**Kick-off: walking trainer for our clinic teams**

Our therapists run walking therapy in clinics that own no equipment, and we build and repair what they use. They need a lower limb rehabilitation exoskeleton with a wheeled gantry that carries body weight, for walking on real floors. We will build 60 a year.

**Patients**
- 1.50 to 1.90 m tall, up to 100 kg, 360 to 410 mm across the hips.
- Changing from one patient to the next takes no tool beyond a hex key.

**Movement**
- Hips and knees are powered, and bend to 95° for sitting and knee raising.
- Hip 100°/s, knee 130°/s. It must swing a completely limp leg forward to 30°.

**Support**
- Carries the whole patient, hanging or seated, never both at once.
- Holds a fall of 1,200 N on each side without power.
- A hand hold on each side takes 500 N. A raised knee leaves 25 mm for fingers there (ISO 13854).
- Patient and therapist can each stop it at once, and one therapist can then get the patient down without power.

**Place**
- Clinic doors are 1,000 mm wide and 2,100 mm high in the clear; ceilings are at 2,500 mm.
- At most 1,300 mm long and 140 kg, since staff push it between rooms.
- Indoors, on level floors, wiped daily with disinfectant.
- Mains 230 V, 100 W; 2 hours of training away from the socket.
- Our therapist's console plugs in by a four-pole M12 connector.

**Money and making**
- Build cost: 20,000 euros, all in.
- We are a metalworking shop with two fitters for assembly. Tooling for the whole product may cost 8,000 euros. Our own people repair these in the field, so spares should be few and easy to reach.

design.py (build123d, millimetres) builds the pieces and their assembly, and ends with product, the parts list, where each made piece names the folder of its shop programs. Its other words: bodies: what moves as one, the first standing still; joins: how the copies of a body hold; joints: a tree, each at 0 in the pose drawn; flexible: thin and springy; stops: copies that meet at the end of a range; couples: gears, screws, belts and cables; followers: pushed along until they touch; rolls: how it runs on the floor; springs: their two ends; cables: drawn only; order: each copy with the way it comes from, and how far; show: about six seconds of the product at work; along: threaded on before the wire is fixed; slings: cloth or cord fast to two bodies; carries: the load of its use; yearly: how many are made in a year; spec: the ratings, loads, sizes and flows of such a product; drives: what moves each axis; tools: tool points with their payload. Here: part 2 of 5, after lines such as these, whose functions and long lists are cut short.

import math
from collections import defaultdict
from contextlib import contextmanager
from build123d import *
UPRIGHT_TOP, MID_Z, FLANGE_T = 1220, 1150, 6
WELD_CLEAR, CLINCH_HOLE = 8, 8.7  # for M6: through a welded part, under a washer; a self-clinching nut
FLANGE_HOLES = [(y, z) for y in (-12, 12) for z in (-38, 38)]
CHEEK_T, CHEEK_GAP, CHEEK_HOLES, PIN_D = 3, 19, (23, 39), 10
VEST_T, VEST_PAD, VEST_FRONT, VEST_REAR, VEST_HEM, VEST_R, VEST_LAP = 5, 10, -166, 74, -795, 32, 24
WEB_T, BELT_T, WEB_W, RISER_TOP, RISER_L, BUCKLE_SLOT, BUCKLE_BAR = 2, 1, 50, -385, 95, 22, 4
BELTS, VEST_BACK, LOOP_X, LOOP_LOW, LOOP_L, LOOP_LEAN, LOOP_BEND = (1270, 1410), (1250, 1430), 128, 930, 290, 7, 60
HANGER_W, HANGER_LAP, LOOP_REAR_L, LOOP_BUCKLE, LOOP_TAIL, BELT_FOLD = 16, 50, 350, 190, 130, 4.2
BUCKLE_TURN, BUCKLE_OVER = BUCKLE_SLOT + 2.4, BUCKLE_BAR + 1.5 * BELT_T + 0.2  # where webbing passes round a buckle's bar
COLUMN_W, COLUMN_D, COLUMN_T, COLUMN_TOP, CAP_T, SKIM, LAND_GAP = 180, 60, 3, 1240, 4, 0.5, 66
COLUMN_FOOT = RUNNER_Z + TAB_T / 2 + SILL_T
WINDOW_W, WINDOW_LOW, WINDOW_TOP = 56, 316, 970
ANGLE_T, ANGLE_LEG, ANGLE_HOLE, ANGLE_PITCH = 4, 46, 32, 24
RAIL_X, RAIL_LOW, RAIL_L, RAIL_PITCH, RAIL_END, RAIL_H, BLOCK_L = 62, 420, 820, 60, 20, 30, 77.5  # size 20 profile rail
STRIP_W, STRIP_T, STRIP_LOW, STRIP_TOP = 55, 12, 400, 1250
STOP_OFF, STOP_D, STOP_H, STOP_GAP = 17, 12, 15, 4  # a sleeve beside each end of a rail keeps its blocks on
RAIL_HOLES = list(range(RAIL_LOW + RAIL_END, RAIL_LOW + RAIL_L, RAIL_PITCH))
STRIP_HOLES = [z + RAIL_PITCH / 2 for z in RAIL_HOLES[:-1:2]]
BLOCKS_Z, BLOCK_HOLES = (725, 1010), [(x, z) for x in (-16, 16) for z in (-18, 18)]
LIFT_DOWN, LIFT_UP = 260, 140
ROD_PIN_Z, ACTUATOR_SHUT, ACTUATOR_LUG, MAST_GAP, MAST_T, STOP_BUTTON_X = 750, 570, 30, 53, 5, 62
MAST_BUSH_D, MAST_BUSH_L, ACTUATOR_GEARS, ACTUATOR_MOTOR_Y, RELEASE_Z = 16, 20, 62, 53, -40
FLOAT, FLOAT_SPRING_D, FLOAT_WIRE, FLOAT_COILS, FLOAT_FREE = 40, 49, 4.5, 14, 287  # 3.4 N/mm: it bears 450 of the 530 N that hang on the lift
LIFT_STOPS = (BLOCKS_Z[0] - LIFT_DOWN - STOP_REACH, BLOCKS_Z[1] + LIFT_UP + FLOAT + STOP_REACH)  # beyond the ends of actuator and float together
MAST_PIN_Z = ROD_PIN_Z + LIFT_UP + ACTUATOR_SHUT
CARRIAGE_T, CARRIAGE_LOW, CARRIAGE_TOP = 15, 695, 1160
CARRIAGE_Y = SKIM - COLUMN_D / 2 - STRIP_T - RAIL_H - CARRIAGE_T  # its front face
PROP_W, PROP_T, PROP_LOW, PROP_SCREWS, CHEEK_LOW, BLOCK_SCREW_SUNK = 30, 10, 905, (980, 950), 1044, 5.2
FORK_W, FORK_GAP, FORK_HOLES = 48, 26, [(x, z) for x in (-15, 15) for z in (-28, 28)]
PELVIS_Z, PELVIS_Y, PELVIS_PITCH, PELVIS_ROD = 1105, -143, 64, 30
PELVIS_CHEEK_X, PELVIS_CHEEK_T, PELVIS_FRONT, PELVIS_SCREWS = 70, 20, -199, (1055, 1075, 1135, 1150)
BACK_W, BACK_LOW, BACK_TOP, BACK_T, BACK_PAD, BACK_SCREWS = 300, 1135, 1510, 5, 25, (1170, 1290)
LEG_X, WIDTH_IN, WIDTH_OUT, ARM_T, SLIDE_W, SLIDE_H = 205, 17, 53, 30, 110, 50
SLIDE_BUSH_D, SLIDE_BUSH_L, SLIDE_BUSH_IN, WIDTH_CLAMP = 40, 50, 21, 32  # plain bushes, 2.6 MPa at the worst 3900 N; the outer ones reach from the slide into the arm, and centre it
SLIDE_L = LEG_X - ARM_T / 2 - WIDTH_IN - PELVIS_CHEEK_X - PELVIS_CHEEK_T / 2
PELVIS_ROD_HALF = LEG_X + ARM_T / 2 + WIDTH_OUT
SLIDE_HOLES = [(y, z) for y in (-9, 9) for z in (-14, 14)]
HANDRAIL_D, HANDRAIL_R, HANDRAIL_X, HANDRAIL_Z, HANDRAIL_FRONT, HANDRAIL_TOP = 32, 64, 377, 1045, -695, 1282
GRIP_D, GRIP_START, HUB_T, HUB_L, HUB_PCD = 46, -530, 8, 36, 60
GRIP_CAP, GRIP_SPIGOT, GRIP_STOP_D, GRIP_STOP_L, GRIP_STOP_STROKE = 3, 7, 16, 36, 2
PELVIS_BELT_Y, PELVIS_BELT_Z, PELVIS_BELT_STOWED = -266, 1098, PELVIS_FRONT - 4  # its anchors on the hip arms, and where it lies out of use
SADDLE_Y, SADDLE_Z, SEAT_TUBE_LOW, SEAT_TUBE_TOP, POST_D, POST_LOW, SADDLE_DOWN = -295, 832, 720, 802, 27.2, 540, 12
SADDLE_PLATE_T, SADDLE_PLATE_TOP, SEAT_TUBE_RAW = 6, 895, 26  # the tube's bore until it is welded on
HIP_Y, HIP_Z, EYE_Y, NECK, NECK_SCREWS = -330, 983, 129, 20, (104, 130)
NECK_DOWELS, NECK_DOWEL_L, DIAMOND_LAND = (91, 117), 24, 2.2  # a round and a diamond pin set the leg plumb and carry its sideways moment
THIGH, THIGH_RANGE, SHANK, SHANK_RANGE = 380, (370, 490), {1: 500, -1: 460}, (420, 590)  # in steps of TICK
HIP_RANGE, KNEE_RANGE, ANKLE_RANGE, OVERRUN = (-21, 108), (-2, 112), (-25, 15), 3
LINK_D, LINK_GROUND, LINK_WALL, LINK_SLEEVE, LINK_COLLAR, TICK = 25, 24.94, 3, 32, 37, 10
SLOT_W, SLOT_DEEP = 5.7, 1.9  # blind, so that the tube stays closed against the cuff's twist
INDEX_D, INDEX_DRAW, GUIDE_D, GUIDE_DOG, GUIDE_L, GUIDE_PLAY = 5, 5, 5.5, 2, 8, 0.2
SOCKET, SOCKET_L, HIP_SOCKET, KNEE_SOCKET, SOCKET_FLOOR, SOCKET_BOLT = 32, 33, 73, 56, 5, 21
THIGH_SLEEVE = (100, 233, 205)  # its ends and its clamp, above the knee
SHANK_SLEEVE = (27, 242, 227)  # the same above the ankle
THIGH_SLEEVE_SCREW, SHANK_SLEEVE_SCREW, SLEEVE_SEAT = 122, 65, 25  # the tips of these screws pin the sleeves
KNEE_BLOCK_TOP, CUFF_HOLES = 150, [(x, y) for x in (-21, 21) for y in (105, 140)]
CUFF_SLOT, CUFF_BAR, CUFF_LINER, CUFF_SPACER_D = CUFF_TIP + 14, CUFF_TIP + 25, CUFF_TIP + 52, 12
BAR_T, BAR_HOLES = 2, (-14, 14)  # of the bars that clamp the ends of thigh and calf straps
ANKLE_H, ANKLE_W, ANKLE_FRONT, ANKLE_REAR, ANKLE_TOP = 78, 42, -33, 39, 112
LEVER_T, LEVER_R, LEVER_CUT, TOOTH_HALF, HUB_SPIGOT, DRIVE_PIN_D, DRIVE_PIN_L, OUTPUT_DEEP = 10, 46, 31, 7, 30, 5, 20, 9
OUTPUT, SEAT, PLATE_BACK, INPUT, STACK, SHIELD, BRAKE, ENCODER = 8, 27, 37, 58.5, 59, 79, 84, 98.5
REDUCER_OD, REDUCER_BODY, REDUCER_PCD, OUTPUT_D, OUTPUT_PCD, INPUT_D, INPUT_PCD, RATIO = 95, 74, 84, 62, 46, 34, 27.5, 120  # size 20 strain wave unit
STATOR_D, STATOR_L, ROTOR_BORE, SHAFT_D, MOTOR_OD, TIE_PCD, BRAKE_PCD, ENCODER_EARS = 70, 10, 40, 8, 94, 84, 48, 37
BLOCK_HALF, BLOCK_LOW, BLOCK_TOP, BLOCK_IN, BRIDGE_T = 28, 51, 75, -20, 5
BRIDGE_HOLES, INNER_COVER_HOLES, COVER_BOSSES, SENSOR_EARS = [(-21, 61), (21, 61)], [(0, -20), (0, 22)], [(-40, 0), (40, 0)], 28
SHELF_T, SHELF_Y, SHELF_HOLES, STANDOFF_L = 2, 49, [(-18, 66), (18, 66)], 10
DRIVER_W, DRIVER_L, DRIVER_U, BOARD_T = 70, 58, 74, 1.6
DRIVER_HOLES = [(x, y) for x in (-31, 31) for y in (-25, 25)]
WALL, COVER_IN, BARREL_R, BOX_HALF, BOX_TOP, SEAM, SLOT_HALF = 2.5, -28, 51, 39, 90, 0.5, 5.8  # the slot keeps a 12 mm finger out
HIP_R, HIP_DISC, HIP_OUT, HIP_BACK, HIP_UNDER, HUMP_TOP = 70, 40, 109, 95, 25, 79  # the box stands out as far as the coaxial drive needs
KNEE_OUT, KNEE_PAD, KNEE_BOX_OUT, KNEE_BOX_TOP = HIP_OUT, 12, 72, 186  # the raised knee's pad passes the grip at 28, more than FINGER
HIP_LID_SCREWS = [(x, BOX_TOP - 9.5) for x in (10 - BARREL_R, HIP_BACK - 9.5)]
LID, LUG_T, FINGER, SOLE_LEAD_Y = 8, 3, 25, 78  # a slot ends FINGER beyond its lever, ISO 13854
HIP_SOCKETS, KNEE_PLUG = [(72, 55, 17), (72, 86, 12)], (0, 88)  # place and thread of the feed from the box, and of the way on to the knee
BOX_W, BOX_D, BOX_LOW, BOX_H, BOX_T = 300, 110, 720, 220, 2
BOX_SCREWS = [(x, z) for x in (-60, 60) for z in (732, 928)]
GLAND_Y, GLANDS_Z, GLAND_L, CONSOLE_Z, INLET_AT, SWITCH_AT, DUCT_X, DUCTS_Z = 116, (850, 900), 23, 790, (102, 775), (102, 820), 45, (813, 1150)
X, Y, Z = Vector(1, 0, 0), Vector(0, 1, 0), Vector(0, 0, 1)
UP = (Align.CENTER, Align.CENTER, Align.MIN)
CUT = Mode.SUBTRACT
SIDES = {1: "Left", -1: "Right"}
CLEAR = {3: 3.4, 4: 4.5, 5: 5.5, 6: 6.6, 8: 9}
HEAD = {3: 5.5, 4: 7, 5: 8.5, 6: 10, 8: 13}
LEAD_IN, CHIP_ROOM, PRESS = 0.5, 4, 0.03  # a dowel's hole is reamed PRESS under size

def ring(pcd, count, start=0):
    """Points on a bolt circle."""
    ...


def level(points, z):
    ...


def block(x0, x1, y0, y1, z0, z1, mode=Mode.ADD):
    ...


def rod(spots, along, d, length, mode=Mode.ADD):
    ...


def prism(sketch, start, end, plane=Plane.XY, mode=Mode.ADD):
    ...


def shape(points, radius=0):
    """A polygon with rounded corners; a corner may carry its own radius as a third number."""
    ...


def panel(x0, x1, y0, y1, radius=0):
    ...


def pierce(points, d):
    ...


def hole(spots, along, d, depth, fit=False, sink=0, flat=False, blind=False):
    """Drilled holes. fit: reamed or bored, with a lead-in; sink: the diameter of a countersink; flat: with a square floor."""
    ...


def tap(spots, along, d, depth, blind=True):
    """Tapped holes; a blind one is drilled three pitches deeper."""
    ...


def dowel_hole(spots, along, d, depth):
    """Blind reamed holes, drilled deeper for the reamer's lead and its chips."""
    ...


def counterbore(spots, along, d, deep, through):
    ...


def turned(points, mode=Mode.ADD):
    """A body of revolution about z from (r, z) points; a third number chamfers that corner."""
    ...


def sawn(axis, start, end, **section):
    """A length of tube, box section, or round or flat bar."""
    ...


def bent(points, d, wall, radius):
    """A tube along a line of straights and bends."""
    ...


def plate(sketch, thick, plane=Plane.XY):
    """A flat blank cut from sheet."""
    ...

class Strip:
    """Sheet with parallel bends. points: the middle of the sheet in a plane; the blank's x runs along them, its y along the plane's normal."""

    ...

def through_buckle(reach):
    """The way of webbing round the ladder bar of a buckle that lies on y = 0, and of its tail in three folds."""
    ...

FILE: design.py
def make_leg_loop():
    """Sewn to the vest's back; it passes under the thigh and round the ladder bar of a buckle in front, where its tail hangs."""
    front, rear, turn = VEST_FRONT - BELT_T / 2, VEST_REAR + BELT_T / 2, LOOP_BUCKLE - BUCKLE_TURN
    path = [(VEST_FRONT - BUCKLE_OVER, turn - LOOP_TAIL), (VEST_FRONT - BUCKLE_OVER, turn), (front, turn), (front, 0), (rear, 0), (rear, LOOP_REAR_L)]
    with BuildPart() as p:
        Strip(path, BELT_T, [BELT_T, BELT_T, LOOP_BEND, LOOP_BEND], Plane.YZ).band(-WEB_W / 2 + 1, WEB_W / 2 - 1)
    return p.part


def make_leg_loop_anchor():
    """Holds that buckle; both its ends are sewn to the vest's front."""
    front, over, turn = VEST_FRONT - BELT_T / 2, VEST_FRONT - BUCKLE_OVER, LOOP_BUCKLE + BUCKLE_TURN
    path = [(front, LOOP_L), (front, turn), (over, turn), (over, turn + 8), (front - BELT_T, turn + 14), (front - BELT_T, LOOP_L)]
    with BuildPart() as p:
        Strip(path, BELT_T, BELT_T, Plane.YZ).band(-WEB_W / 2 + 1, WEB_W / 2 - 1)
    return p.part


def make_leg_loop_pad():
    """Lines the loop under and behind the thigh."""
    rear, low = VEST_REAR - VEST_T / 2, (BELT_T + VEST_T) / 2
    with BuildPart() as p:
        Strip([(VEST_FRONT + LOOP_BEND, low), (rear, low), (rear, LOOP_BEND + 30)], VEST_T, LOOP_BEND - VEST_T, Plane.YZ).band(-36, 36)
    return p.part


def make_belt_buckle():
    with BuildPart() as p:
        prism(panel(-BUCKLE_SLOT - 7, BUCKLE_SLOT + 7, -29, 29, 4), BELT_T + 0.1, BELT_T + 0.1 + BUCKLE_BAR)
        prism(panel(-BUCKLE_SLOT, BUCKLE_SLOT, -29, 29), 0.5, 11)
        for s in SIDES:
            prism(shape([(-8, s * 30), (-2, s * 20), (12, s * 20), (16, s * 30)]), 0, 11, mode=CUT)
            block(s * BUCKLE_SLOT, s * (BUCKLE_SLOT + 3.5), -WEB_W / 2, WEB_W / 2, 0, 11, CUT)
    return p.part


# ---------------------------------------------------------------- Column, carriage, pelvis

CHANNEL_NUTS = [(Vector(p), way) for s in SIDES for way, points in (
    (Y, [(s * RAIL_X, -COLUMN_D / 2, z) for z in STRIP_HOLES]),
    (-s * X, [(s * COLUMN_W / 2, y, MID_Z + z) for y, z in FLANGE_HOLES] + [(s * COLUMN_W / 2, t * ANGLE_PITCH / 2, COLUMN_FOOT + ANGLE_HOLE) for t in SIDES])) for p in points]  # on the outside, and the way in


def make_column_channel():
    x, y, back = (COLUMN_W - COLUMN_T) / 2, (COLUMN_T - COLUMN_D) / 2, COLUMN_D / 2 - COLUMN_T
    strip = Strip([(-x, back), (-x, y), (x, y), (x, back)], COLUMN_T, COLUMN_T)
    middle = strip.length / 2
    with BuildSketch() as flat:
        add(panel(0, strip.length, COLUMN_FOOT, COLUMN_TOP))
        add(panel(middle - WINDOW_W / 2, middle + WINDOW_W / 2, WINDOW_LOW, WINDOW_TOP, 8), mode=CUT)
        pierce([(back, ROD_PIN_Z), (strip.length - back, ROD_PIN_Z)], 22)  # to reach the rod's pin
    with BuildPart() as p:
        strip.fold(flat.sketch)
        for point, way in CHANNEL_NUTS:
            hole([point], way, CLINCH_HOLE, COLUMN_T)
        for s in SIDES:  # two lands, faced after welding, so that both rails lie in one plane
            block(s * LAND_GAP / 2, s * COLUMN_W, -COLUMN_D, SKIM - COLUMN_D / 2, COLUMN_FOOT, COLUMN_TOP, CUT)
    return p.part


def make_column_back():
    with BuildSketch() as flat:
        add(panel(-COLUMN_W / 2, COLUMN_W / 2, COLUMN_FOOT, COLUMN_TOP))
        add(panel(-WINDOW_W / 2, WINDOW_W / 2, WINDOW_LOW, BOX_LOW - 10, 8), mode=CUT)
        pierce([(DUCT_X, z) for z in DUCTS_Z], 14)  # cable ducts
        with Locations(*[(s * STOP_BUTTON_X, COLUMN_TOP - 34) for s in SIDES]):
            RectangleRounded(42, 56, 3, mode=CUT)  # to reach the stop buttons' nuts and contacts
    with BuildPart() as p:
        plate(flat.sketch, COLUMN_T, Plane.XZ)
        hole([(x, 0, z) for x, z in BOX_SCREWS], -Y, CLINCH_HOLE, COLUMN_T)
    return p.part


def make_column_cap():
    with BuildSketch() as flat:
        with Locations((0, SKIM)):  # its front edge stands behind the lands, for the rail strips to pass
            RectangleRounded(COLUMN_W, COLUMN_D - 2 * SKIM, 6)
        pierce([(0, 0)], 40)
        pierce([(s * STOP_BUTTON_X, 0) for s in SIDES], 22.3)  # IEC 60947-5-1, 22 mm
    with BuildPart() as p:
        plate(flat.sketch, CAP_T)
    return p.part


def make_mast_cheek():
    """A bush on the actuator's pin rises in the slot as a stance leg lifts the pelvis."""
    low, slot = COLUMN_TOP + CAP_T - MAST_PIN_Z, MAST_BUSH_D + 0.4
    with BuildSketch() as flat:
        add(shape([(-24, low), (24, low), (18, FLOAT + 18, 12), (-18, FLOAT + 18, 12)]))
        with Locations((0, FLOAT / 2)):
            SlotOverall(FLOAT + MAST_BUSH_D, slot, rotation=90, mode=CUT)
    with BuildPart() as p:
        plate(flat.sketch, MAST_T, Plane.YZ)
    return p.part


def make_coil(d, wire, length):
    """A compression spring at its fitted length."""
    with BuildPart() as p:
        Cylinder(d / 2, length, align=UP)
        Hole(d / 2 - wire)
    return p.part


def make_foot_angle():
    strip = Strip([(ANGLE_T / 2, ANGLE_LEG), (ANGLE_T / 2, ANGLE_T / 2), (ANGLE_LEG, ANGLE_T / 2)], ANGLE_T, ANGLE_T, Plane.XZ)
    inset = ANGLE_LEG - ANGLE_HOLE
    with BuildSketch() as flat:
        add(panel(0, strip.length, -24, 24, 5))
        pierce([(x, t * ANGLE_PITCH / 2) for x in (inset, strip.length - inset) for t in SIDES], CLEAR[6])
    with BuildPart() as p:
        strip.fold(flat.sketch)
    return p.part


def make_rail_strip():
    """Lies along y here; the rail's seat is its top."""
    with BuildPart() as p:
        sawn("Y", STRIP_LOW, STRIP_TOP, type="rect", w=STRIP_T, h=STRIP_W)
        tap([(0, y, STRIP_T / 2) for y in RAIL_HOLES], -Z, 5, STRIP_T, blind=False)
        tap([(STOP_OFF, y, STRIP_T / 2) for y in LIFT_STOPS], -Z, 6, STRIP_T, blind=False)
        counterbore([(0, y, STRIP_T / 2) for y in STRIP_HOLES], -Z, 6, 6.5, STRIP_T)
    return p.part


def rail_section(play):
    side = [(10, 0), (10, 6), (7.3, 8.5), (7.3, 11), (10, 13.5), (10, 17.5 + play)]
    return shape([(x + play, z) for x, z in side] + [(-x - play, z) for x, z in side[::-1]])


def make_rail():
    with BuildPart() as p:
        prism(rail_section(0), -RAIL_LOW - RAIL_L, -RAIL_LOW, Plane.XZ)
        rod([(0, y, 0) for y in RAIL_HOLES], Z, 6, 18, CUT)
        rod([(0, y, 9) for y in RAIL_HOLES], Z, 9.5, 9, CUT)
    return p.part


def make_rail_block():
    with BuildPart() as p:
        block(-22, 22, -BLOCK_L / 2, BLOCK_L / 2, 4.6, RAIL_H - 1)
        block(-22, 22, -25, 25, 4.6, RAIL_H)
        prism(rail_section(0.05), -BLOCK_L, BLOCK_L, Plane.XZ, CUT)
        rod(level(BLOCK_HOLES, RAIL_H), -Z, 5, 8, CUT)
    return p.part


def make_actuator_housing():
    """Hangs from its pin at the origin, with the motor behind."""
    lug = ACTUATOR_LUG / 2
    with BuildPart() as p:
        rod([(-lug, 0, 0)], X, ACTUATOR_LUG, ACTUATOR_LUG)
        block(-lug, lug, -lug, lug, -20, 0)
        prism(panel(-26, 26, -26, ACTUATOR_MOTOR_Y + 26, 16), -ACTUATOR_GEARS, -17)
        rod([(0, ACTUATOR_MOTOR_Y, -ACTUATOR_GEARS)], -Z, 46, 92)
        rod([(0, 0, -ACTUATOR_GEARS)], -Z, 38, ACTUATOR_SHUT - 92)
        rod([(0, ACTUATOR_MOTOR_Y + 26, RELEASE_Z)], -Y, 8.1, 20, CUT)
        rod([(0, 0, -100)], -Z, 31.1, LIFT_UP + LIFT_DOWN + 20, CUT)
        rod([(0, 0, -100)], -Z, 25.1, ACTUATOR_SHUT, CUT)
        rod([(-lug, 0, 0)], X, PIN_D + 0.2, ACTUATOR_LUG, CUT)
    return p.part


def make_lift_release():
    """Pulled, it uncouples the gears, and the carriage sinks against the screw's damper; z = 0 is the gearbox's back."""
    with BuildPart() as p:
        turned([(0, -20), (4, -20), (4, 14), (12, 14, 1.5), (12, 22, 1.5), (0, 22)])
    return p.part


def make_actuator_rod():
    top = ACTUATOR_SHUT - 100
    with BuildPart() as p:
        turned([(0, -13), (12.5, -13, 2), (12.5, top - 20), (15.5, top - 20), (15.5, top), (0, top)])
        rod([(-13, 0, 0)], X, PIN_D + 0.2, 26, CUT)
    return p.part


def make_stop_button():
    with BuildPart() as p:
        turned([(0, -13), (11, -13), (11, 0), (14.75, 0), (14.75, 11, 1), (9, 11), (9, 20), (20, 20, 1), (20, 39, 7), (0, 39)])
    return p.part


def make_stop_contacts():
    with BuildPart() as p:
        prism(panel(-14.75, 14.75, -14.75, 14.75, 2), -19, -13)
        block(-10, 10, -19, 19, -47, -19)
    return p.part


def make_carriage_plate():
    with BuildSketch() as flat:
        add(panel(-COLUMN_W / 2, COLUMN_W / 2, CARRIAGE_LOW, CARRIAGE_TOP, 6))
        add(panel(-24, 24, 925, 1120, 12), mode=CUT)
    with BuildPart() as p:
        plate(flat.sketch, CARRIAGE_T, Plane.XZ)
        counterbore([(s * RAIL_X + x, -CARRIAGE_T, at + z) for s in SIDES for at in BLOCKS_Z for x, z in BLOCK_HOLES], Y, 5, BLOCK_SCREW_SUNK, CARRIAGE_T)
        for d, z in zip((8, 4), PROP_SCREWS):
            tap([(s * RAIL_X, -CARRIAGE_T, z) for s in SIDES], Y, d, CARRIAGE_T, blind=False)
        hole([(x, -CARRIAGE_T, ROD_PIN_Z + z) for x, z in FORK_HOLES], Y, CLEAR[6], CARRIAGE_T)
        hole([(s * PELVIS_CHEEK_X, 0, z) for s in SIDES for z in PELVIS_SCREWS], -Y, CLEAR[6], CARRIAGE_T)
        tap([(x, -CARRIAGE_T, SADDLE_PLATE_TOP - 12) for x in (-15, 15)], Y, 6, CARRIAGE_T, blind=False)
    return p.part


def make_cheek_prop():
    """Stands on the carriage under a pelvis cheek, and takes the shear off its screws. It lies along y here."""
    with BuildPart() as p:
        sawn("Y", PROP_LOW, CHEEK_LOW, type="rect", w=PROP_T, h=PROP_W)
        hole([(0, PROP_SCREWS[0], PROP_T / 2)], -Z, CLEAR[8], PROP_T, sink=18)
        counterbore([(0, PROP_SCREWS[1], PROP_T / 2)], -Z, 4, PROP_T / 2, PROP_T)
    return p.part


def make_lift_fork():
    face = CARRIAGE_Y + CARRIAGE_T
    with BuildPart() as p:
        prism(shape([(face, -38), (face + 28, -38), (16, -16, 10), (16, 16, 10), (face + 28, 38), (face, 38)]), -FORK_W / 2, FORK_W / 2, Plane.YZ)
        block(-FORK_GAP / 2, FORK_GAP / 2, -FORK_GAP / 2, 20, -40, 40, CUT)
        hole([(FORK_W / 2, 0, 0)], -X, PIN_D, FORK_W - 8, flat=True)
        tap([(8 - FORK_W / 2, 0, 0)], -X, 8, 8, blind=False)
        tap([(x, face, z) for x, z in FORK_HOLES], Y, 6, 16)
    return p.part


PELVIS_RODS = [(PELVIS_Y + t * PELVIS_PITCH / 2, PELVIS_Z) for t in SIDES]


def make_pelvis_cheek():
    """In the plane of y and z; carries both rods and the backrest."""
    side = [(CARRIAGE_Y, CHEEK_LOW), (-120, CHEEK_LOW, 10), (PELVIS_FRONT, 1080, 10), (PELVIS_FRONT, 1305), (-164, 1305, 8), (-125, CARRIAGE_TOP, 20), (CARRIAGE_Y, CARRIAGE_TOP)]
    half = PELVIS_CHEEK_T / 2
    with BuildPart() as p:
        prism(shape(side), -half, half)
        hole(level(PELVIS_RODS, half), -Z, PELVIS_ROD + 0.02, PELVIS_CHEEK_T, fit=True)
        tap([(CARRIAGE_Y, z, 0) for z in PELVIS_SCREWS], -X, 6, 13)
        tap([(PELVIS_FRONT, z, 0) for z in BACK_SCREWS], X, 5, 14)
        tap([(PELVIS_FRONT, PELVIS_Z, 0)], X, 6, 11, blind=False)
        tap([(CARRIAGE_Y, PELVIS_Z, 0)], -X, 6, 11, blind=False)
    return p.part


def make_pelvis_rod():
    r = PELVIS_ROD / 2  # ground to h6 and chromed as sold
    with BuildPart() as p:
        turned([(0, -PELVIS_ROD_HALF), (r, -PELVIS_ROD_HALF, 1), (r, PELVIS_ROD_HALF, 1), (0, PELVIS_ROD_HALF)])
        for s in SIDES:
            tap([(0, 0, s * PELVIS_ROD_HALF)], -s * Z, 8, 16)
    return p.part


def make_hip_slide():
    """Its outer end is z = 0; y is up."""
    with BuildPart() as p:
        prism(panel(-SLIDE_W / 2, SLIDE_W / 2, -SLIDE_H / 2, SLIDE_H / 2), -SLIDE_L, 0)
        fillet(p.edges().filter_by(Axis.Y), 3)
        bores = [(t * PELVIS_PITCH / 2, 0) for t in SIDES]
        hole(level(bores, 0), -Z, SLIDE_BUSH_D - PRESS, SLIDE_BUSH_IN, fit=True, flat=True)
        hole(level(bores, -SLIDE_L), Z, SLIDE_BUSH_D - PRESS, SLIDE_BUSH_L, fit=True, flat=True)
        hole(level(bores, 0), -Z, PELVIS_ROD + 1, SLIDE_L - SLIDE_BUSH_L + 1, flat=True)
        tap(level(SLIDE_HOLES, 0), -Z, 6, 17)
        tap([(x, SLIDE_H / 2, -WIDTH_CLAMP) for x, _ in bores], -Y, 6, 11, blind=False)
    return p.part


HUB_HOLES, HUB_DOWELS = ring(HUB_PCD, 4, 45), ring(HUB_PCD, 2)  # the dowels carry the moment of a patient who leans on the grip


def make_hip_arm():
    """In the plane of y and z; reaches from the slide to the hip's neck, and carries the handrail."""
    nose, rear, front = HIP_Y + NECK, PELVIS_Y + SLIDE_W / 2, PELVIS_Y - SLIDE_W / 2
    side = [(nose, HIP_Z + 83), (front + 12, HIP_Z + 83, 12), (front + 12, HANDRAIL_Z - 36, 24), (rear - 12, HANDRAIL_Z - 36, 24), (rear, PELVIS_Z - 30, 10), (rear, PELVIS_Z + 30, 10), (front, PELVIS_Z + 30, 20), (nose, HIP_Z + EYE_Y + 13)]
    with BuildPart() as p:
        prism(shape(side), -ARM_T / 2, ARM_T / 2)
        prism(panel(PELVIS_BELT_Y + 14, front - 8, PELVIS_Z - 22, PELVIS_Z + 8, 10), -ARM_T, ARM_T, mode=CUT)
        hole(level(PELVIS_RODS, ARM_T / 2), -Z, SLIDE_BUSH_D + PRESS, ARM_T, fit=True)
        hole([(PELVIS_Y + y, PELVIS_Z + z, ARM_T / 2) for y, z in SLIDE_HOLES], -Z, CLEAR[6], ARM_T)
        hole([(PELVIS_Y, HANDRAIL_Z, ARM_T / 2)], -Z, HANDRAIL_D + 0.5, ARM_T, flat=True)
        tap([(PELVIS_Y + y, HANDRAIL_Z + z, ARM_T / 2) for y, z in HUB_HOLES], -Z, 6, ARM_T, blind=False)
        hole([(PELVIS_Y + y, HANDRAIL_Z + z, ARM_T / 2) for y, z in HUB_DOWELS], -Z, 8 - PRESS, ARM_T, fit=True)
        tap([(nose, HIP_Z + y, 0) for y in NECK_SCREWS], X, 8, 22)
        dowel_hole([(nose, HIP_Z + y, 0) for y in NECK_DOWELS], X, 8 - PRESS, NECK_DOWEL_L / 2)
        tap([(PELVIS_BELT_Y, PELVIS_BELT_Z + z, ARM_T / 2) for z in BAR_HOLES], -Z, 4, ARM_T, blind=False)
    return p.part


def make_diamond_pin():
    """Its head bears only on two lands, toward x, so the holes' pitch may be out by 0.07."""
    land = DIAMOND_LAND / 2
    with BuildPart() as p:
        add(make_dowel_pin(8, NECK_DOWEL_L))
        for s in SIDES:
            prism(shape([(-5, s * land), (-3.8, s * land), (0, s * 3.3), (3.8, s * land), (5, s * land), (5, s * 5), (-5, s * 5)][::s]), 0, NECK_DOWEL_L / 2, mode=CUT)
    return p.part


def make_pelvis_belt():
    """Half of the belt that goes round the front of the pelvis and holds it between the hip arms, against the backrest.
    Drawn stowed, pulled short with its tail folded; let out, each half reaches 450 from its bar."""
    x, end = LEG_X - (ARM_T + BELT_T) / 2, 12
    with BuildPart() as p:
        strip = Strip([(x, PELVIS_BELT_Y - end - PELVIS_BELT_STOWED), (x, -BELT_T / 2), *through_buckle(130)], BELT_T, [12] + [BELT_T] * 6)
        strip.band(-WEB_W / 2 + 1, WEB_W / 2 - 1, [(end, z) for z in BAR_HOLES], CLEAR[4])
    return p.part


def handrail_path(s):
    x = s * HANDRAIL_X
    return [(s * (LEG_X - ARM_T / 2 + 2), PELVIS_Y, HANDRAIL_Z), (x, PELVIS_Y, HANDRAIL_Z), (x, HANDRAIL_FRONT, HANDRAIL_Z), (x, HANDRAIL_FRONT, HANDRAIL_TOP)]


def make_handrail(s):
    with BuildPart() as p:
        bent(handrail_path(s), HANDRAIL_D, 3, HANDRAIL_R)
    return p.part


def make_handrail_hub():
    bore = HANDRAIL_D / 2 + 0.1
    with BuildPart() as p:
        turned([(bore, 0, 0.5), (37, 0, 0.5), (37, HUB_T, 0.5), (21, HUB_T), (21, HUB_L, 1), (bore, HUB_L, 0.5)])
        hole(level(HUB_HOLES, HUB_T), -Z, CLEAR[6], HUB_T)
        hole(level(HUB_DOWELS, HUB_T), -Z, 8.1, HUB_T)
    return p.part


def make_grip():
    with BuildPart() as p:
        bent([(0, GRIP_START, HANDRAIL_Z), (0, HANDRAIL_FRONT, HANDRAIL_Z), (0, HANDRAIL_FRONT, HANDRAIL_TOP)], GRIP_D, (GRIP_D - HANDRAIL_D) / 2, HANDRAIL_R)
    return p.part


def make_grip_plug():
    spigot, rim = HANDRAIL_D / 2 - 3.1, GRIP_D / 2 - 1
    with BuildPart() as p:
        turned([(0, -GRIP_SPIGOT), (spigot, -GRIP_SPIGOT, 1), (spigot, 0), (rim, 0), (rim, GRIP_CAP, 1.5), (0, GRIP_CAP)])
        hole([(0, 0, -GRIP_SPIGOT)], Z, GRIP_STOP_D + 0.5, GRIP_SPIGOT + GRIP_CAP)  # for a 16 mm switch
    return p.part


def make_grip_stop():
    """Under the patient's thumb, and in reach of a therapist at the legs; the plug's face is z = 0."""
    r = GRIP_STOP_D / 2
    with BuildPart() as p:
        turned([(0, -GRIP_STOP_L), (r - 1, -GRIP_STOP_L, 1), (r - 1, -16), (r, -16), (r, 0), (r + 4, 0), (r + 4, 2, 0.8), (r + 2.1, 2), (r + 2.1, 0.8), (4.05, 0.8), (4.05, -9), (0, -9)])
    return p.part


def make_grip_stop_button():
    r, low = GRIP_STOP_D / 2 + 2, 0.8 + GRIP_STOP_STROKE
    with BuildPart() as p:
        turned([(0, -6), (4, -6), (4, low), (r, low), (r, low + 1.5, 0.8), (0, low + 1.5)])
    return p.part


def make_back_plate():
    with BuildPart() as p:
        plate(panel(-BACK_W / 2, BACK_W / 2, BACK_LOW, BACK_TOP, 25), BACK_T, Plane.XZ)
        hole([(s * PELVIS_CHEEK_X, -BACK_T, z) for s in SIDES for z in BACK_SCREWS], Y, CLEAR[5], BACK_T, sink=11.3)
    return p.part


def make_back_pad():
    with BuildPart() as p:
        plate(panel(1 - BACK_W / 2, BACK_W / 2 - 1, BACK_LOW + 1, BACK_TOP - 1, 24), BACK_PAD, Plane.XZ)
    return p.part


def make_saddle_plate():
    with BuildSketch() as flat:
        add(panel(-28, 28, ROD_PIN_Z - 40, SADDLE_PLATE_TOP, 6))
        pierce([(x, ROD_PIN_Z + z) for x, z in FORK_HOLES] + [(x, SADDLE_PLATE_TOP - 12) for x in (-15, 15)], CLEAR[6])
    with BuildPart() as p:
        plate(flat.sketch, SADDLE_PLATE_T, Plane.XZ)
    return p.part


def make_saddle_arm():
    root, tip = CARRIAGE_Y - SADDLE_PLATE_T, SADDLE_Y + 16
    with BuildPart() as p:
        plate(shape([(root, SEAT_TUBE_LOW + 6), (root, SADDLE_PLATE_TOP - 10), (root - 20, SADDLE_PLATE_TOP - 10, 10), (root - 95, 780, 40), (tip, 768), (tip, SEAT_TUBE_LOW + 6)]), 8, Plane.YZ.offset(-4))
    return p.part


def make_seat_tube():
    raw, length = SEAT_TUBE_RAW / 2, SEAT_TUBE_TOP - SEAT_TUBE_LOW
    with BuildPart() as p:  # 31.8 collar, 27.2 post
        turned([(raw, 0), (16, 0, 0.3), (16, length, 0.3), (raw, length)])
        hole([(0, 0, length)], -Z, POST_D + 0.08, length, fit=True)
        with BuildSketch(Plane.XZ.offset(10)):
            with Locations((0, length)):
                SlotOverall(56, 3, rotation=90)
        extrude(amount=10, mode=CUT)
    return p.part


def make_seat_collar():
    with BuildPart() as p:
        Cylinder(20, 15, align=UP)
        block(-11, 11, -31, -14, 1, 14)
        rod([(-19, -25, 7.5)], X, 11, 40)
        prism(shape([(15, -31), (27, -31, 4), (38, -6, 10), (38, 22, 2), (33, 22, 2), (32, -5, 10), (22, -19), (15, -19)]), 2, 13)
        Hole(16)
    return p.part


def make_seat_post():
    length = SADDLE_Z + 14 - POST_LOW
    with BuildPart() as p:
        turned([(0, 0), (POST_D / 2, 0, 1), (POST_D / 2, length, 1), (0, length)])
        rod([(0, 0, 0)], Z, 8, 18, CUT)
        for k in range(14):  # height scale
            block(-8, 8, -POST_D, 0.6 - POST_D / 2, 50 + TICK * k, 51 + TICK * k, CUT)
    return p.part


def make_saddle():
    rows = [(-112, 22, 14, 24), (-100, 40, 30, 26), (-60, 48, 38, 28), (-15, 66, 42, 28), (30, 124, 46, 28), (70, 166, 52, 30), (105, 150, 46, 34), (122, 96, 20, 38)]  # y, width, height, middle
    with BuildPart() as p:
        for y, w, h, z in rows:
            with BuildSketch(Plane.XZ.offset(-y)):
                with Locations((0, z)):
                    Ellipse(w / 2, h / 2)
        loft()
        rod([(0, -70, 62)], Vector(0, 1, 0.015), 30, 200, CUT)  # the channel between its two lobes
        rod([(0, 0, -18)], Z, 38, 36)  # its clamp
        rod([(0, 0, -18)], Z, POST_D, 32, CUT)
    return p.part


def make_clamp_lever():
    """Its tip is z = 0."""
    with BuildPart() as p:
        turned([(0, 0), (3, 0, 0.6), (3, 12), (5.5, 12), (5.5, 24, 1), (0, 24)])
        prism(shape([(0, 16), (30, 21, 1.5), (30, 25, 1.5), (0, 23)]), -3, 3, Plane.XZ)
    return p.part


# ---------------------------------------------------------------- Drive module

REDUCER_HOLES, INPUT_HOLES = ring(REDUCER_PCD, 12), ring(INPUT_PCD, 6)
OUTPUT_HOLES, OUTPUT_PINS = ring(OUTPUT_PCD, 8, 22.5), ring(OUTPUT_PCD, 2)  # eight M5 of class 10.9, at 8.5 N m, hold 155 to 248 N m by friction; the two pins 400 N m in shear

TIE_HOLES, BRAKE_HOLES, ENCODER_HOLES, SENSOR_HOLES = ring(TIE_PCD, 4, 45), ring(BRAKE_PCD, 3, 90), ring(ENCODER_EARS, 2), ring(SENSOR_EARS, 2)
LEAD_Y, LEAD_BORES = 32.5, [(-1.3, 4), (2.4, 2)]  # the motor's and the Hall sensors' cable leave through the shield: place and diameter
BEARING_U, BRAKE_HEX, RELEASE_AT, RELEASE_TOP = SHIELD - 2, 10, (0, -22), HIP_OUT - 2  # the release lies 2 under the lid of hip and knee alike
WAVE_WASHER_OD = 15.6  # outer diameter
WAVE_WASHER_ID = 12.8  # inner diameter
WAVE_WASHER_T = 0.2  # sheet thickness
WAVE_WASHER_HIGH = 0.9  # working height, as drawn


def make_reducer_housing():
    body, back = REDUCER_BODY / 2 - 0.01, INPUT - 6
    with BuildPart() as p:
        turned([(31.45, OUTPUT + 1), (body, OUTPUT + 1, 0.8), (body, SEAT - 8), (REDUCER_OD / 2, SEAT - 8), (REDUCER_OD / 2, SEAT), (body, SEAT), (body, back, 0.8), (13.45, back), (13.45, SEAT - 2), (31.45, SEAT - 2)])
        rod(level(REDUCER_HOLES, SEAT - 8), Z, 3.5, 8, CUT)
    return p.part


def make_reducer_output():
    with BuildPart() as p:
        turned([(13.45, OUTPUT), (OUTPUT_D / 2, OUTPUT, 0.3), (OUTPUT_D / 2, SEAT - 2.3, 0.5), (13.45, SEAT - 2.3)])
        rod(level(OUTPUT_HOLES, OUTPUT), Z, 5, OUTPUT_DEEP, CUT)
        rod(level(OUTPUT_PINS, OUTPUT), Z, DRIVE_PIN_D, OUTPUT_DEEP, CUT)
    return p.part


def make_reducer_input():
    with BuildPart() as p:
        turned([(10.5, OUTPUT - 1), (13, OUTPUT - 1, 0.5), (13, INPUT - 5.6), (INPUT_D / 2 - 0.01, INPUT - 5.6), (INPUT_D / 2 - 0.01, INPUT, 0.5), (10.5, INPUT)])
        rod(level(INPUT_HOLES, INPUT), -Z, 3, 4.5, CUT)
    return p.part


def joint_bracket():
    """The ring that seats the reducer, and the block over it."""
    with BuildSketch() as seat:
        Circle(MOTOR_OD / 2)
        add(panel(-BLOCK_HALF, BLOCK_HALF, 0, BLOCK_TOP))
        fillet(seat.vertices().filter_by(lambda v: 10 < v.Y < BLOCK_LOW), 10)
    prism(seat.sketch, SEAT, PLATE_BACK)
    block(-BLOCK_HALF, BLOCK_HALF, BLOCK_LOW, BLOCK_TOP, BLOCK_IN, SEAT)
    hole([(0, 0, SEAT)], Z, REDUCER_BODY, PLATE_BACK - SEAT, fit=True)
    tap(level(REDUCER_HOLES, PLATE_BACK), -Z, 3, PLATE_BACK - SEAT, blind=False)
    tap(level(TIE_HOLES, PLATE_BACK), -Z, 4, PLATE_BACK - SEAT, blind=False)
    tap(level(SHELF_HOLES, PLATE_BACK), -Z, 4, 10)
    tap(level(BRIDGE_HOLES, BLOCK_IN), Z, 5, 13)


def make_hip_bracket():
    with BuildSketch() as neck:
        add(panel(-ARM_T / 2, ARM_T / 2, BLOCK_TOP - 1, EYE_Y))
        with Locations((0, EYE_Y)):
            Circle(ARM_T / 2)
    with BuildPart() as p:
        prism(neck.sketch, -NECK, NECK, Plane.ZY)
        joint_bracket()
        fillet(p.edges().filter_by(Axis.Z).filter_by(lambda e: abs(abs(e.center().X) - NECK) < 0.01 and abs(e.center().Y - BLOCK_TOP) < 0.01), 7.5)
        hole([(NECK, y, 0) for y in NECK_SCREWS], -X, CLEAR[8], 2 * NECK)
        hole([(NECK, y, 0) for y in NECK_DOWELS], -X, 8 + PRESS, 2 * NECK, fit=True)  # through: the right leg's bracket is turned round
    return p.part


def make_knee_bracket():
    with BuildPart() as p:
        block(-BLOCK_HALF, BLOCK_HALF, BLOCK_TOP - 1, KNEE_BLOCK_TOP, BLOCK_IN, -BLOCK_IN)
        joint_bracket()
        hole([(0, KNEE_BLOCK_TOP, 0)], -Y, LINK_D + 1, KNEE_BLOCK_TOP - BLOCK_LOW, flat=True)
        hole([(0, KNEE_BLOCK_TOP, 0)], -Y, LINK_SLEEVE, KNEE_BLOCK_TOP - THIGH_SLEEVE[0], fit=True, flat=True)
        tap(level(CUFF_HOLES, BLOCK_IN), Z, 5, 15)
        for s in SIDES:
            hole([(s * BLOCK_HALF, THIGH_SLEEVE_SCREW, 0)], -s * X, HEAD[6] + 1, BLOCK_HALF - SLEEVE_SEAT, flat=True)
            tap([(s * SLEEVE_SEAT, THIGH_SLEEVE_SCREW, 0)], -s * X, 6, 11, blind=False)
    return p.part


def make_motor_housing():
    r, pilot, seat = MOTOR_OD / 2, REDUCER_BODY / 2, STATOR_D / 2 + 0.02
    with BuildPart() as p:
        turned([(pilot + 1.2, PLATE_BACK), (r, PLATE_BACK, 0.5), (r, SHIELD, 0.5), (seat, SHIELD, 0.5), (seat, STACK), (33.5, STACK), (33.5, INPUT - 5), (pilot, INPUT - 5), (pilot, PLATE_BACK + 2, 0.3), (pilot + 1.2, PLATE_BACK + 2)])
        hole(level(TIE_HOLES, SHIELD), -Z, CLEAR[4], SHIELD - PLATE_BACK)
    return p.part


def make_lead_bush():
    """Seals the leads in the end shield."""
    with BuildPart() as p:
        turned([(0, SHIELD - BRAKE), (4.9, SHIELD - BRAKE, 1), (4.9, 0), (0, 0)])
        for x, d in LEAD_BORES:
            rod([(x, 0, 0)], -Z, d, BRAKE - SHIELD, CUT)
    return p.part


def make_o_ring():
    with BuildPart() as p:
        Torus(REDUCER_BODY / 2 + 0.75, 0.75)
    return p.part


def make_stator():
    end = STACK + STATOR_L
    with BuildPart() as p:
        turned([(26, STACK - 5, 1), (32.7, STACK - 5, 1), (32.7, STACK), (STATOR_D / 2, STACK), (STATOR_D / 2, end), (32.7, end), (32.7, end + 7.5), (26, end + 7.5), (26, end), (25.5, end), (25.5, STACK), (26, STACK)])
    return p.part


def make_rotor():
    with BuildPart() as p:
        turned([(ROTOR_BORE / 2, STACK, 0.5), (24.9, STACK), (24.9, STACK + STATOR_L), (ROTOR_BORE / 2, STACK + STATOR_L)])
    return p.part


SHAFT_FLAT = SHAFT_D / 2 - 0.6


def make_rotor_shaft():
    seat, journal, end, tail = ROTOR_BORE / 2 - 0.02, SHAFT_D / 2 + 0.004, STACK + STATOR_L, ENCODER + 5.5  # m5 for a 688 bearing
    with BuildPart() as p:
        turned([(0, INPUT), (INPUT_D / 2, INPUT), (INPUT_D / 2, INPUT - 3, 0.5), (22, INPUT - 3, 0.3), (22, STACK), (seat, STACK), (seat, end, 0.5), (5.25, end), (5.25, SHIELD - 2), (journal, SHIELD - 2), (journal, tail, 0.5), (0, tail)])
        hole(level(INPUT_HOLES, end), -Z, HEAD[3] + 0.5, end - INPUT - 4, flat=True)
        hole(level(INPUT_HOLES, INPUT), Z, CLEAR[3], 4)
        block(SHAFT_FLAT, SHAFT_D, -SHAFT_D, SHAFT_D, BRAKE, tail, CUT)
    return p.part


def make_end_shield():
    r, seat, floor = MOTOR_OD / 2, 16.02 / 2, BEARING_U + 5 + WAVE_WASHER_HIGH  # G7: the 688 bearing floats on a wave washer, and the reducer locates the shaft
    with BuildPart() as p:
        turned([(seat, SHIELD - 2, 0.3), (STATOR_D / 2 - 0.01, SHIELD - 2, 0.5), (STATOR_D / 2 - 0.01, SHIELD), (r, SHIELD, 0.3), (r, BRAKE, 0.5), (6.5, BRAKE), (6.5, floor), (seat, floor)])
        hole([(0, LEAD_Y, BRAKE)], -Z, 9, BRAKE - BEARING_U, flat=True)
        hole(level(TIE_HOLES, BRAKE), -Z, CLEAR[4], BRAKE - SHIELD)
        tap(level(BRAKE_HOLES, BRAKE), -Z, 3, BRAKE - SHIELD + 2, blind=False)
        tap(level(COVER_BOSSES, BRAKE), -Z, 4, BRAKE - SHIELD, blind=False)
    return p.part


def wave_washer_helper(radius):
    turns = [math.radians(10 * i) for i in range(36)]
    wave = (WAVE_WASHER_HIGH - WAVE_WASHER_T) / 2
    return Edge.make_spline([(radius * math.cos(a), radius * math.sin(a), wave + wave * math.cos(3 * a)) for a in turns], periodic=True)


def make_wave_washer_washer():
    with BuildPart() as washer:
        sheet = Face.make_surface_from_curves(wave_washer_helper(WAVE_WASHER_ID / 2), wave_washer_helper(WAVE_WASHER_OD / 2))  # the waved underside
        extrude(sheet, amount=WAVE_WASHER_T, dir=(0, 0, 1))
    return washer.part


def make_bearing_ring(inner):
    with BuildPart() as p:  # 688
        turned([(4, 0), (5.3, 0), (5.3, 5), (4, 5)] if inner else [(5.35, 0.3), (6.9, 0.3), (6.9, 0), (8, 0, 0.2), (8, 5, 0.2), (6.9, 5), (6.9, 4.7), (5.35, 4.7)])
    return p.part


def flat_bore(start, end):
    """The bore of a hub on the rotor shaft's flat."""
    with BuildSketch() as s:
        Circle(SHAFT_D / 2 + 0.02)
        add(panel(SHAFT_FLAT + 0.02, SHAFT_D, -SHAFT_D, SHAFT_D), mode=CUT)
    prism(s.sketch, start, end, mode=CUT)


def make_brake_body():
    with BuildPart() as p:
        turned([(20, BRAKE), (28, BRAKE), (28, ENCODER, 0.5), (7.5, ENCODER), (7.5, BRAKE + 3.3), (20, BRAKE + 3.3)])
        rod(level(BRAKE_HOLES, BRAKE), Z, 3.2, ENCODER - BRAKE, CUT)
        rod(level(ENCODER_HOLES, ENCODER), -Z, 3, 5, CUT)
        rod([(*RELEASE_AT, ENCODER)], -Z, 8.1, 8, CUT)
    return p.part


def make_brake_release():
    """While it is pressed, it lifts the armature, and the joint can be moved by hand without power."""
    with BuildPart() as p:
        turned([(0, ENCODER - 5), (4, ENCODER - 5), (4, RELEASE_TOP - 3), (6, RELEASE_TOP - 3), (6, RELEASE_TOP, 0.5), (0, RELEASE_TOP)])
    return p.part


def make_brake_hub():
    with BuildPart() as p:
        with BuildSketch(Plane.XY.offset(BRAKE)):
            RegularPolygon(BRAKE_HEX / 2, 6, major_radius=False)
        extrude(amount=10)
        flat_bore(BRAKE, ENCODER)
    return p.part


def make_brake_disc():
    """Slides on the hub's hexagon, so that the armature can press it against the shield."""
    with BuildPart() as p:
        with BuildSketch(Plane.XY.offset(BRAKE + 0.1)):
            Circle(19)
            RegularPolygon(BRAKE_HEX / 2 + 0.02, 6, major_radius=False, mode=CUT)
        extrude(amount=3.1)
    return p.part


def make_encoder_body():
    with BuildPart() as p:
        with BuildSketch(Plane.XY.offset(ENCODER)):
            SlotOverall(ENCODER_EARS + 7, 8)
        extrude(amount=2)
        rod([(0, 0, ENCODER)], Z, 30, 7)
        rod([(0, 0, ENCODER)], Z, 23, 6, CUT)
        rod(level(ENCODER_HOLES, ENCODER), Z, 3.2, 2, CUT)
    return p.part


def make_encoder_disc():
    with BuildPart() as p:
        rod([(0, 0, ENCODER + 1)], Z, 22, 4)
        flat_bore(ENCODER, ENCODER + 6)
    return p.part


MAGNET_U = -13


def make_output_hub():
    half, spigot = LEVER_T / 2, HUB_SPIGOT / 2 - 0.02
    with BuildPart() as p:
        turned([(0, OUTPUT - 1.5), (14, OUTPUT - 1.5), (14, OUTPUT), (OUTPUT_D / 2 + 0.01, OUTPUT), (OUTPUT_D / 2 + 0.01, OUTPUT + 0.7), (33, OUTPUT + 0.7), (33, half, 0.3), (spigot, half), (spigot, -half, 0.5), (6, -half), (6, MAGNET_U, 0.5), (0, MAGNET_U)])
        hole([(0, 0, MAGNET_U)], Z, 6.1, 3, flat=True)
        hole(level(OUTPUT_HOLES, half), Z, CLEAR[5], OUTPUT - half)
        hole(level(OUTPUT_PINS, half), Z, DRIVE_PIN_D, OUTPUT - half)
    return p.part


def make_magnet():
    with BuildPart() as p:
        turned([(0, 0), (3, 0, 0.3), (3, 3, 0.3), (0, 3)])
    return p.part


def make_angle_sensor():
    with BuildPart() as p:
        with BuildSketch(Plane.XY.offset(BLOCK_IN)):
            SlotOverall(SENSOR_EARS + 7, 8)
        extrude(amount=2)
        prism(panel(-10, 10, -10, 10, 2), BLOCK_IN, MAGNET_U - 1.5)
        rod(level(SENSOR_HOLES, BLOCK_IN), Z, 3.2, 2, CUT)
    return p.part


def make_stop_bridge():
    """Carries the angle sensor, and the tooth that the lever's shoulders meet."""
    out = BLOCK_IN - BRIDGE_T
    with BuildPart() as p:
        prism(shape([(-8, -27, 5), (8, -27, 5), (19, -6, 8), (19, 30, 8), (BLOCK_HALF, 48, 8), (BLOCK_HALF, 70, 4), (-BLOCK_HALF, 70, 4), (-BLOCK_HALF, 48, 8), (-19, 30, 8), (-19, -6, 8)]), out, BLOCK_IN)
        prism(panel(-TOOTH_HALF, TOOTH_HALF, 35, BLOCK_LOW, 1), BLOCK_IN, LEVER_T / 2)
        hole(level(BRIDGE_HOLES, out), Z, CLEAR[5], BRIDGE_T, sink=11.3)
        tap(level(SENSOR_HOLES, out), Z, 3, BRIDGE_T, blind=False)
        tap(level(INNER_COVER_HOLES, out), Z, 4, BRIDGE_T, blind=False)
    return p.part


def fan(start, end, half, reach=200):
    """What a bar of width 2 x half along +y sweeps between two angles, counted toward -x."""
    spoke = lambda a, x, y: tuple(Vector(x, y).rotate(Axis.Z, a))[:2]
    middle = (start + end) / 2
    apex = spoke(middle, 0, -half / math.sin(math.radians(end - start) / 2))
    return shape([apex, spoke(start, half, reach), spoke(middle, 0, 2 * reach), spoke(end, -half, reach)])


def make_lever(socket, forward, backward):
    """Hangs toward -y and swings forward toward -x. Its shoulders meet the stop tooth at those two angles."""
    half, end = SOCKET / 2, socket + SOCKET_L
    with BuildSketch() as gap:
        add(fan(-backward, forward, TOOTH_HALF))
        Circle(LEVER_CUT, mode=CUT)
    with BuildSketch() as side:
        Circle(LEVER_R)
        add(panel(-half, half, -end, 0))
        add(gap.sketch, mode=CUT)
        fillet(side.vertices().filter_by(lambda v: abs(Vector(v).length - LEVER_CUT) < 0.01), 3.2)
        fillet(side.vertices().filter_by(lambda v: -LEVER_R < v.Y < 0 and abs(abs(v.X) - half) < 0.01), 7.5)
    with BuildPart() as p:
        prism(side.sketch, -LEVER_T / 2, LEVER_T / 2)
        block(-half, half, -end, -socket, -half, half)
        hole([(0, 0, LEVER_T / 2)], -Z, HUB_SPIGOT, LEVER_T, fit=True)
        hole(level(OUTPUT_HOLES, LEVER_T / 2), -Z, CLEAR[5], LEVER_T)
        hole(level(OUTPUT_PINS, LEVER_T / 2), -Z, DRIVE_PIN_D, LEVER_T)
        hole([(0, -end, 0)], Y, LINK_D, SOCKET_L - SOCKET_FLOOR, fit=True, flat=True)
        hole([(-half, -socket - SOCKET_BOLT, 0)], X, 6.1, SOCKET)
    return p.part


def make_board_shelf():
    """Carries the driver board and takes its heat to the bracket."""
    u, y = PLATE_BACK + SHELF_T / 2, SHELF_Y + SHELF_T / 2
    strip = Strip([(u, BLOCK_TOP), (u, y), (DRIVER_U + DRIVER_L / 2 + 1, y)], SHELF_T, SHELF_T, Plane.ZY)
    with BuildSketch() as flat:
        add(panel(0, strip.length, -26, 26, 2))
        add(panel(strip.bends[0]["x1"] + 1, strip.length, -DRIVER_W / 2, DRIVER_W / 2, 2))
        add(panel(strip.x(1, STACK + 6 - u), strip.length + 5, -24, 24, 3), mode=CUT)  # way for the leads
        pierce([(BLOCK_TOP - y, x) for x, y in SHELF_HOLES], CLEAR[4])
        pierce([(strip.x(1, DRIVER_U + z - u), x) for x, z in DRIVER_HOLES], 4.2)
    with BuildPart() as p:
        strip.fold(flat.sketch)
    return p.part


def make_board(w, length, holes):
    with BuildPart() as p:
        with BuildSketch():
            Rectangle(w, length)
            pierce(holes, 3.2)
        extrude(amount=BOARD_T)
    return p.part


# ---------------------------------------------------------------- Covers: the left ones; +x is the rear

def outline_of(inset, radius, corners=None, corner_r=6):
    """A cover's side view: a circle round the axis, with a box on it."""
    with BuildSketch() as s:
        Circle(radius - inset)
        if corners:
            add(shape([(x - math.copysign(inset, x), y - inset if y > 50 else y + inset * (y > 0)) + ((corner_r - inset,) if y > 0 else ()) for x, y in corners]))
    return s.sketch


def shell_of(steps, closed_in):
    """Hollow body from (radius, box corners, start, end) steps; closed_in: the wall is at the inner end, else at each outer end."""
    with BuildPart() as p:
        for radius, corners, start, end in steps:
            with BuildPart() as step:
                prism(outline_of(0, radius, corners), start, end)
                fillet(step.faces().sort_by(Axis.Z)[0 if closed_in else -1].edges(), 2)
        for radius, corners, start, end in steps:
            prism(outline_of(WALL, radius, corners), start + 3 * closed_in, end - WALL * (not closed_in), mode=CUT)
    return p.part


def box_corners(half, top, foot=None):
    return [(-(foot or half), 0), (foot or half, 0), (half, top), (-half, top)]


HIP_BOX = [(-BARREL_R + 0.5, 0), (30, 0), (30, HIP_UNDER), (HIP_BACK, HIP_UNDER), (HIP_BACK, BOX_TOP), (-BARREL_R + 0.5, BOX_TOP)]
KNEE_BOX = box_corners(43, BOX_TOP, BARREL_R - 0.5)


def lever_slot(forward, backward):
    start, end = 180 - forward - OVERRUN, 180 + backward + OVERRUN
    with BuildSketch() as slot:
        add(fan(start, end, SOCKET / 2))
        add(Rot(0, 0, start) * panel(0, SOCKET / 2 + FINGER, 0, 2 * HIP_R))
        add(Rot(0, 0, end) * panel(-SOCKET / 2 - FINGER, 0, 0, 2 * HIP_R))
    prism(slot.sketch, -SLOT_HALF, SLOT_HALF, mode=CUT)


def open_end(end):
    """An outer cover is open under its lid, and has two lugs for the lid's screws."""
    block(-HIP_BACK, HIP_BACK, -HIP_R, KNEE_BOX_TOP, end - LID, end, CUT)
    for x, y in COVER_BOSSES:
        block(0.85 * x, math.copysign(BARREL_R - 1.5, x), -6, 6, BRAKE, BRAKE + LUG_T)
    rod(level(COVER_BOSSES, BRAKE), Z, CLEAR[4], LUG_T, CUT)


def make_lid(corners, end, s=1, corner_screws=()):
    """Goes on last: with it off, the board's plugs are in reach at the cover's open end."""
    rim = end - LID + SEAM
    with BuildPart() as p:
        prism(outline_of(0, BARREL_R, corners), rim, end)
        fillet(p.faces().sort_by(Axis.Z)[-1].edges(), 2)
        prism(outline_of(WALL + 0.3, BARREL_R, corners), rim - WALL, rim)
        prism(outline_of(WALL + 2, BARREL_R, corners), rim - WALL, end - WALL, mode=CUT)
        rod(level(COVER_BOSSES, BRAKE + LUG_T), Z, 12, end - BRAKE - LUG_T - 1)
        rod(level(COVER_BOSSES, BRAKE), Z, CLEAR[4], 8, CUT)
        rod(level(COVER_BOSSES, BRAKE + 8), Z, 8, end, CUT)
        rod([(*RELEASE_AT, BRAKE)], Z, FINGER, end, CUT)  # a thumb's way to the brake's release
        if corner_screws:
            rod(level(corner_screws, end), -Z, CLEAR[4], WALL, CUT)
        handed(s)
    return p.part


def make_knee_pad():
    """The soft end of the knee's barrel: it gives way to fingers that are round the grip."""
    with BuildSketch() as flat:
        add(outline_of(1, BARREL_R, KNEE_BOX))
        pierce(COVER_BOSSES, 10)
        pierce([RELEASE_AT], FINGER + KNEE_PAD)
    with BuildPart() as p:
        plate(flat.sketch, KNEE_PAD)
    return p.part


def handed(s):
    if s < 0:
        mirror(about=Plane.YZ, mode=Mode.REPLACE)


def make_hip_inner_cover(s):
    with BuildPart() as p:
        add(shell_of([(HIP_R, box_corners(BOX_HALF, HUMP_TOP), COVER_IN, -SEAM)], True))
        lever_slot(HIP_RANGE[1], -HIP_RANGE[0])
        block(-NECK - 3.5, NECK + 3.5, BLOCK_TOP, BOX_TOP, -ARM_T / 2 - 0.5, 1, CUT)
        rod(level(INNER_COVER_HOLES, COVER_IN), Z, CLEAR[4], 3, CUT)
        handed(s)
    return p.part


def make_hip_outer_cover(s):
    with BuildPart() as p:
        add(shell_of([(HIP_R, box_corners(BOX_HALF, HUMP_TOP), 0, HIP_DISC), (BARREL_R, HIP_BOX, HIP_DISC - 4, HIP_OUT)], False))
        with BuildSketch() as wall:  # the box's inner side, where it stands beyond the disc
            add(outline_of(0.5, BARREL_R, HIP_BOX))
            add(outline_of(WALL, HIP_R, box_corners(BOX_HALF, HUMP_TOP)), mode=CUT)
        prism(wall.sketch, HIP_DISC - 4, HIP_DISC - 1.5)
        lever_slot(HIP_RANGE[1], -HIP_RANGE[0])
        block(-NECK - 3.5, NECK + 3.5, BLOCK_TOP, BOX_TOP, -1, ARM_T / 2 + 0.5, CUT)
        open_end(HIP_OUT)
        for x, y in HIP_LID_SCREWS:
            block(x, x + math.copysign(7.5, x), y, y + 7.5, HIP_OUT - 20, HIP_OUT - LID - WALL)
        rod(level(HIP_LID_SCREWS, HIP_OUT - 20), Z, 9, 20 - WALL)
        rod(level(HIP_LID_SCREWS, HIP_OUT - WALL), -Z, 5, 7, CUT)  # heat-set inserts
        for x, u, thread in HIP_SOCKETS:
            rod([(x, HIP_UNDER - 1, u)], Y, thread + 0.4, WALL + 2, CUT)
        for k in range(5):  # vents
            block(HIP_BACK - 5, HIP_BACK + 1, 50, 78, 56 + 8 * k, 59 + 8 * k, CUT)
        handed(s)
    return p.part


def make_knee_inner_cover(s):
    with BuildPart() as p:
        add(shell_of([(BARREL_R, box_corners(BOX_HALF, KNEE_BOX_TOP), COVER_IN, -SEAM)], True))
        rod(level(CUFF_HOLES, COVER_IN + 1), Z, CUFF_SPACER_D + 4, BLOCK_IN - COVER_IN - 2)  # they guide the cuff's spacers, and end short of the bracket
        rod(level(CUFF_HOLES, COVER_IN), Z, CUFF_SPACER_D + 0.4, BLOCK_IN - COVER_IN, CUT)
        lever_slot(-KNEE_RANGE[0], KNEE_RANGE[1])
        rod([(0, KNEE_BOX_TOP - 5, 0)], Y, LINK_SLEEVE + 1, 6, CUT)
        rod([(BOX_HALF - 5, SOLE_LEAD_Y, -SEAM / 2)], X, 3, 6, CUT)  # grips the sole's lead in the seam
        rod(level(INNER_COVER_HOLES, COVER_IN), Z, CLEAR[4], 3, CUT)
        handed(s)
    return p.part


def make_knee_outer_cover(s):
    tall = box_corners(BOX_HALF, KNEE_BOX_TOP)
    with BuildPart() as p:
        add(shell_of([(BARREL_R, tall, 0, KNEE_BOX_OUT), (BARREL_R, KNEE_BOX, PLATE_BACK, KNEE_OUT)], False))
        with BuildSketch() as wall:  # the low box's inner side, where it stands beyond the tall one
            add(outline_of(0.5, BARREL_R, KNEE_BOX))
            add(outline_of(WALL, BARREL_R, tall), mode=CUT)
        prism(wall.sketch, PLATE_BACK, PLATE_BACK + WALL)
        lever_slot(-KNEE_RANGE[0], KNEE_RANGE[1])
        rod([(0, KNEE_BOX_TOP - 5, 0)], Y, LINK_SLEEVE + 1, 6, CUT)
        rod([(BOX_HALF - 5, SOLE_LEAD_Y, -SEAM / 2)], X, 3, 6, CUT)  # grips the sole's lead in the seam
        open_end(KNEE_OUT)
        rod([(KNEE_PLUG[0], BOX_TOP + 1, KNEE_PLUG[1])], -Y, 12.4, WALL + 2, CUT)
        for k in range(5):  # vents
            block(BOX_HALF - 5, BOX_HALF + 1, 120, 160, 24 + 8 * k, 27 + 8 * k, CUT)
        handed(s)
    return p.part


def make_panel_socket(thread):
    """Circular connector with a 1 mm pitch; the panel's face is z = 0."""
    r = thread / 2
    with BuildPart() as p:
        turned([(0, -10), (r, -10), (r, 0), (r + 3, 0), (r + 3, 4, 0.6), (r, 4), (r, 13), (0, 13)])
    return p.part


def make_socket_cap():
    with BuildPart() as p:
        turned([(0, 13.2), (6, 13.2), (6, 5), (7.5, 5, 0.5), (7.5, 16, 1), (0, 16)])
    return p.part


def make_cable_plug(thread):
    r = thread / 2
    with BuildPart() as p:
        turned([(0, 13.2), (r, 13.2), (r, 5), (r + 2.5, 5, 0.5), (r + 2.5, 17, 0.5), (r + 1, 17), (r + 1, 30), (r + 3, 30, 0.5), (r + 3, 42, 1), (r - 1, 42), (r - 1, 50), (0, 50)])
    return p.part


# ---------------------------------------------------------------- Links, cuffs, ankle, foot

def make_link_tube(length, slot):
    """Hangs from z = 0. slot: the depths between which the guide screw runs; the ticks beside it give the link's length, and lie midway between the holes for the index pin."""
    with BuildPart() as p:
        sawn("Z", -length, 0, type="tube", d=LINK_D, wall=LINK_WALL)
        with BuildSketch():
            Circle(LINK_D / 2 + 1)
            Circle(LINK_GROUND / 2, mode=CUT)
        extrude(amount=-length, mode=CUT)
        with BuildSketch(Plane.XZ.offset(SLOT_DEEP - LINK_GROUND / 2)):
            with Locations((0, -sum(slot) / 2)):
                SlotOverall(slot[1] - slot[0] + GUIDE_D + 2 * GUIDE_PLAY, SLOT_W, rotation=90)
        extrude(amount=-LINK_D, mode=CUT)
        for depth in link_ticks(slot):
            block(-8, 8, LINK_D / 2 - 0.7, LINK_D, -depth - 0.5, 0.5 - depth, CUT)
        hole([(0, LINK_D / 2, SOCKET_FLOOR - SOCKET_BOLT)], -Y, 6.1, LINK_D)
        hole([(LINK_D / 2, 0, -depth) for depth in range(slot[0], slot[1] + 1, TICK)], -X, INDEX_D + 0.1, LINK_D)
    return p.part


def link_ticks(slot):
    return [slot[0] + TICK / 2 + TICK * k for k in range(int(slot[1] - slot[0]) // TICK)]


THIGH_SLOT = [length - HIP_SOCKET - SOCKET_FLOOR - THIGH_SLEEVE[2] for length in THIGH_RANGE]
SHANK_SLOT = [length - ANKLE_H - KNEE_SOCKET - SOCKET_FLOOR - SHANK_SLEEVE[2] for length in SHANK_RANGE]
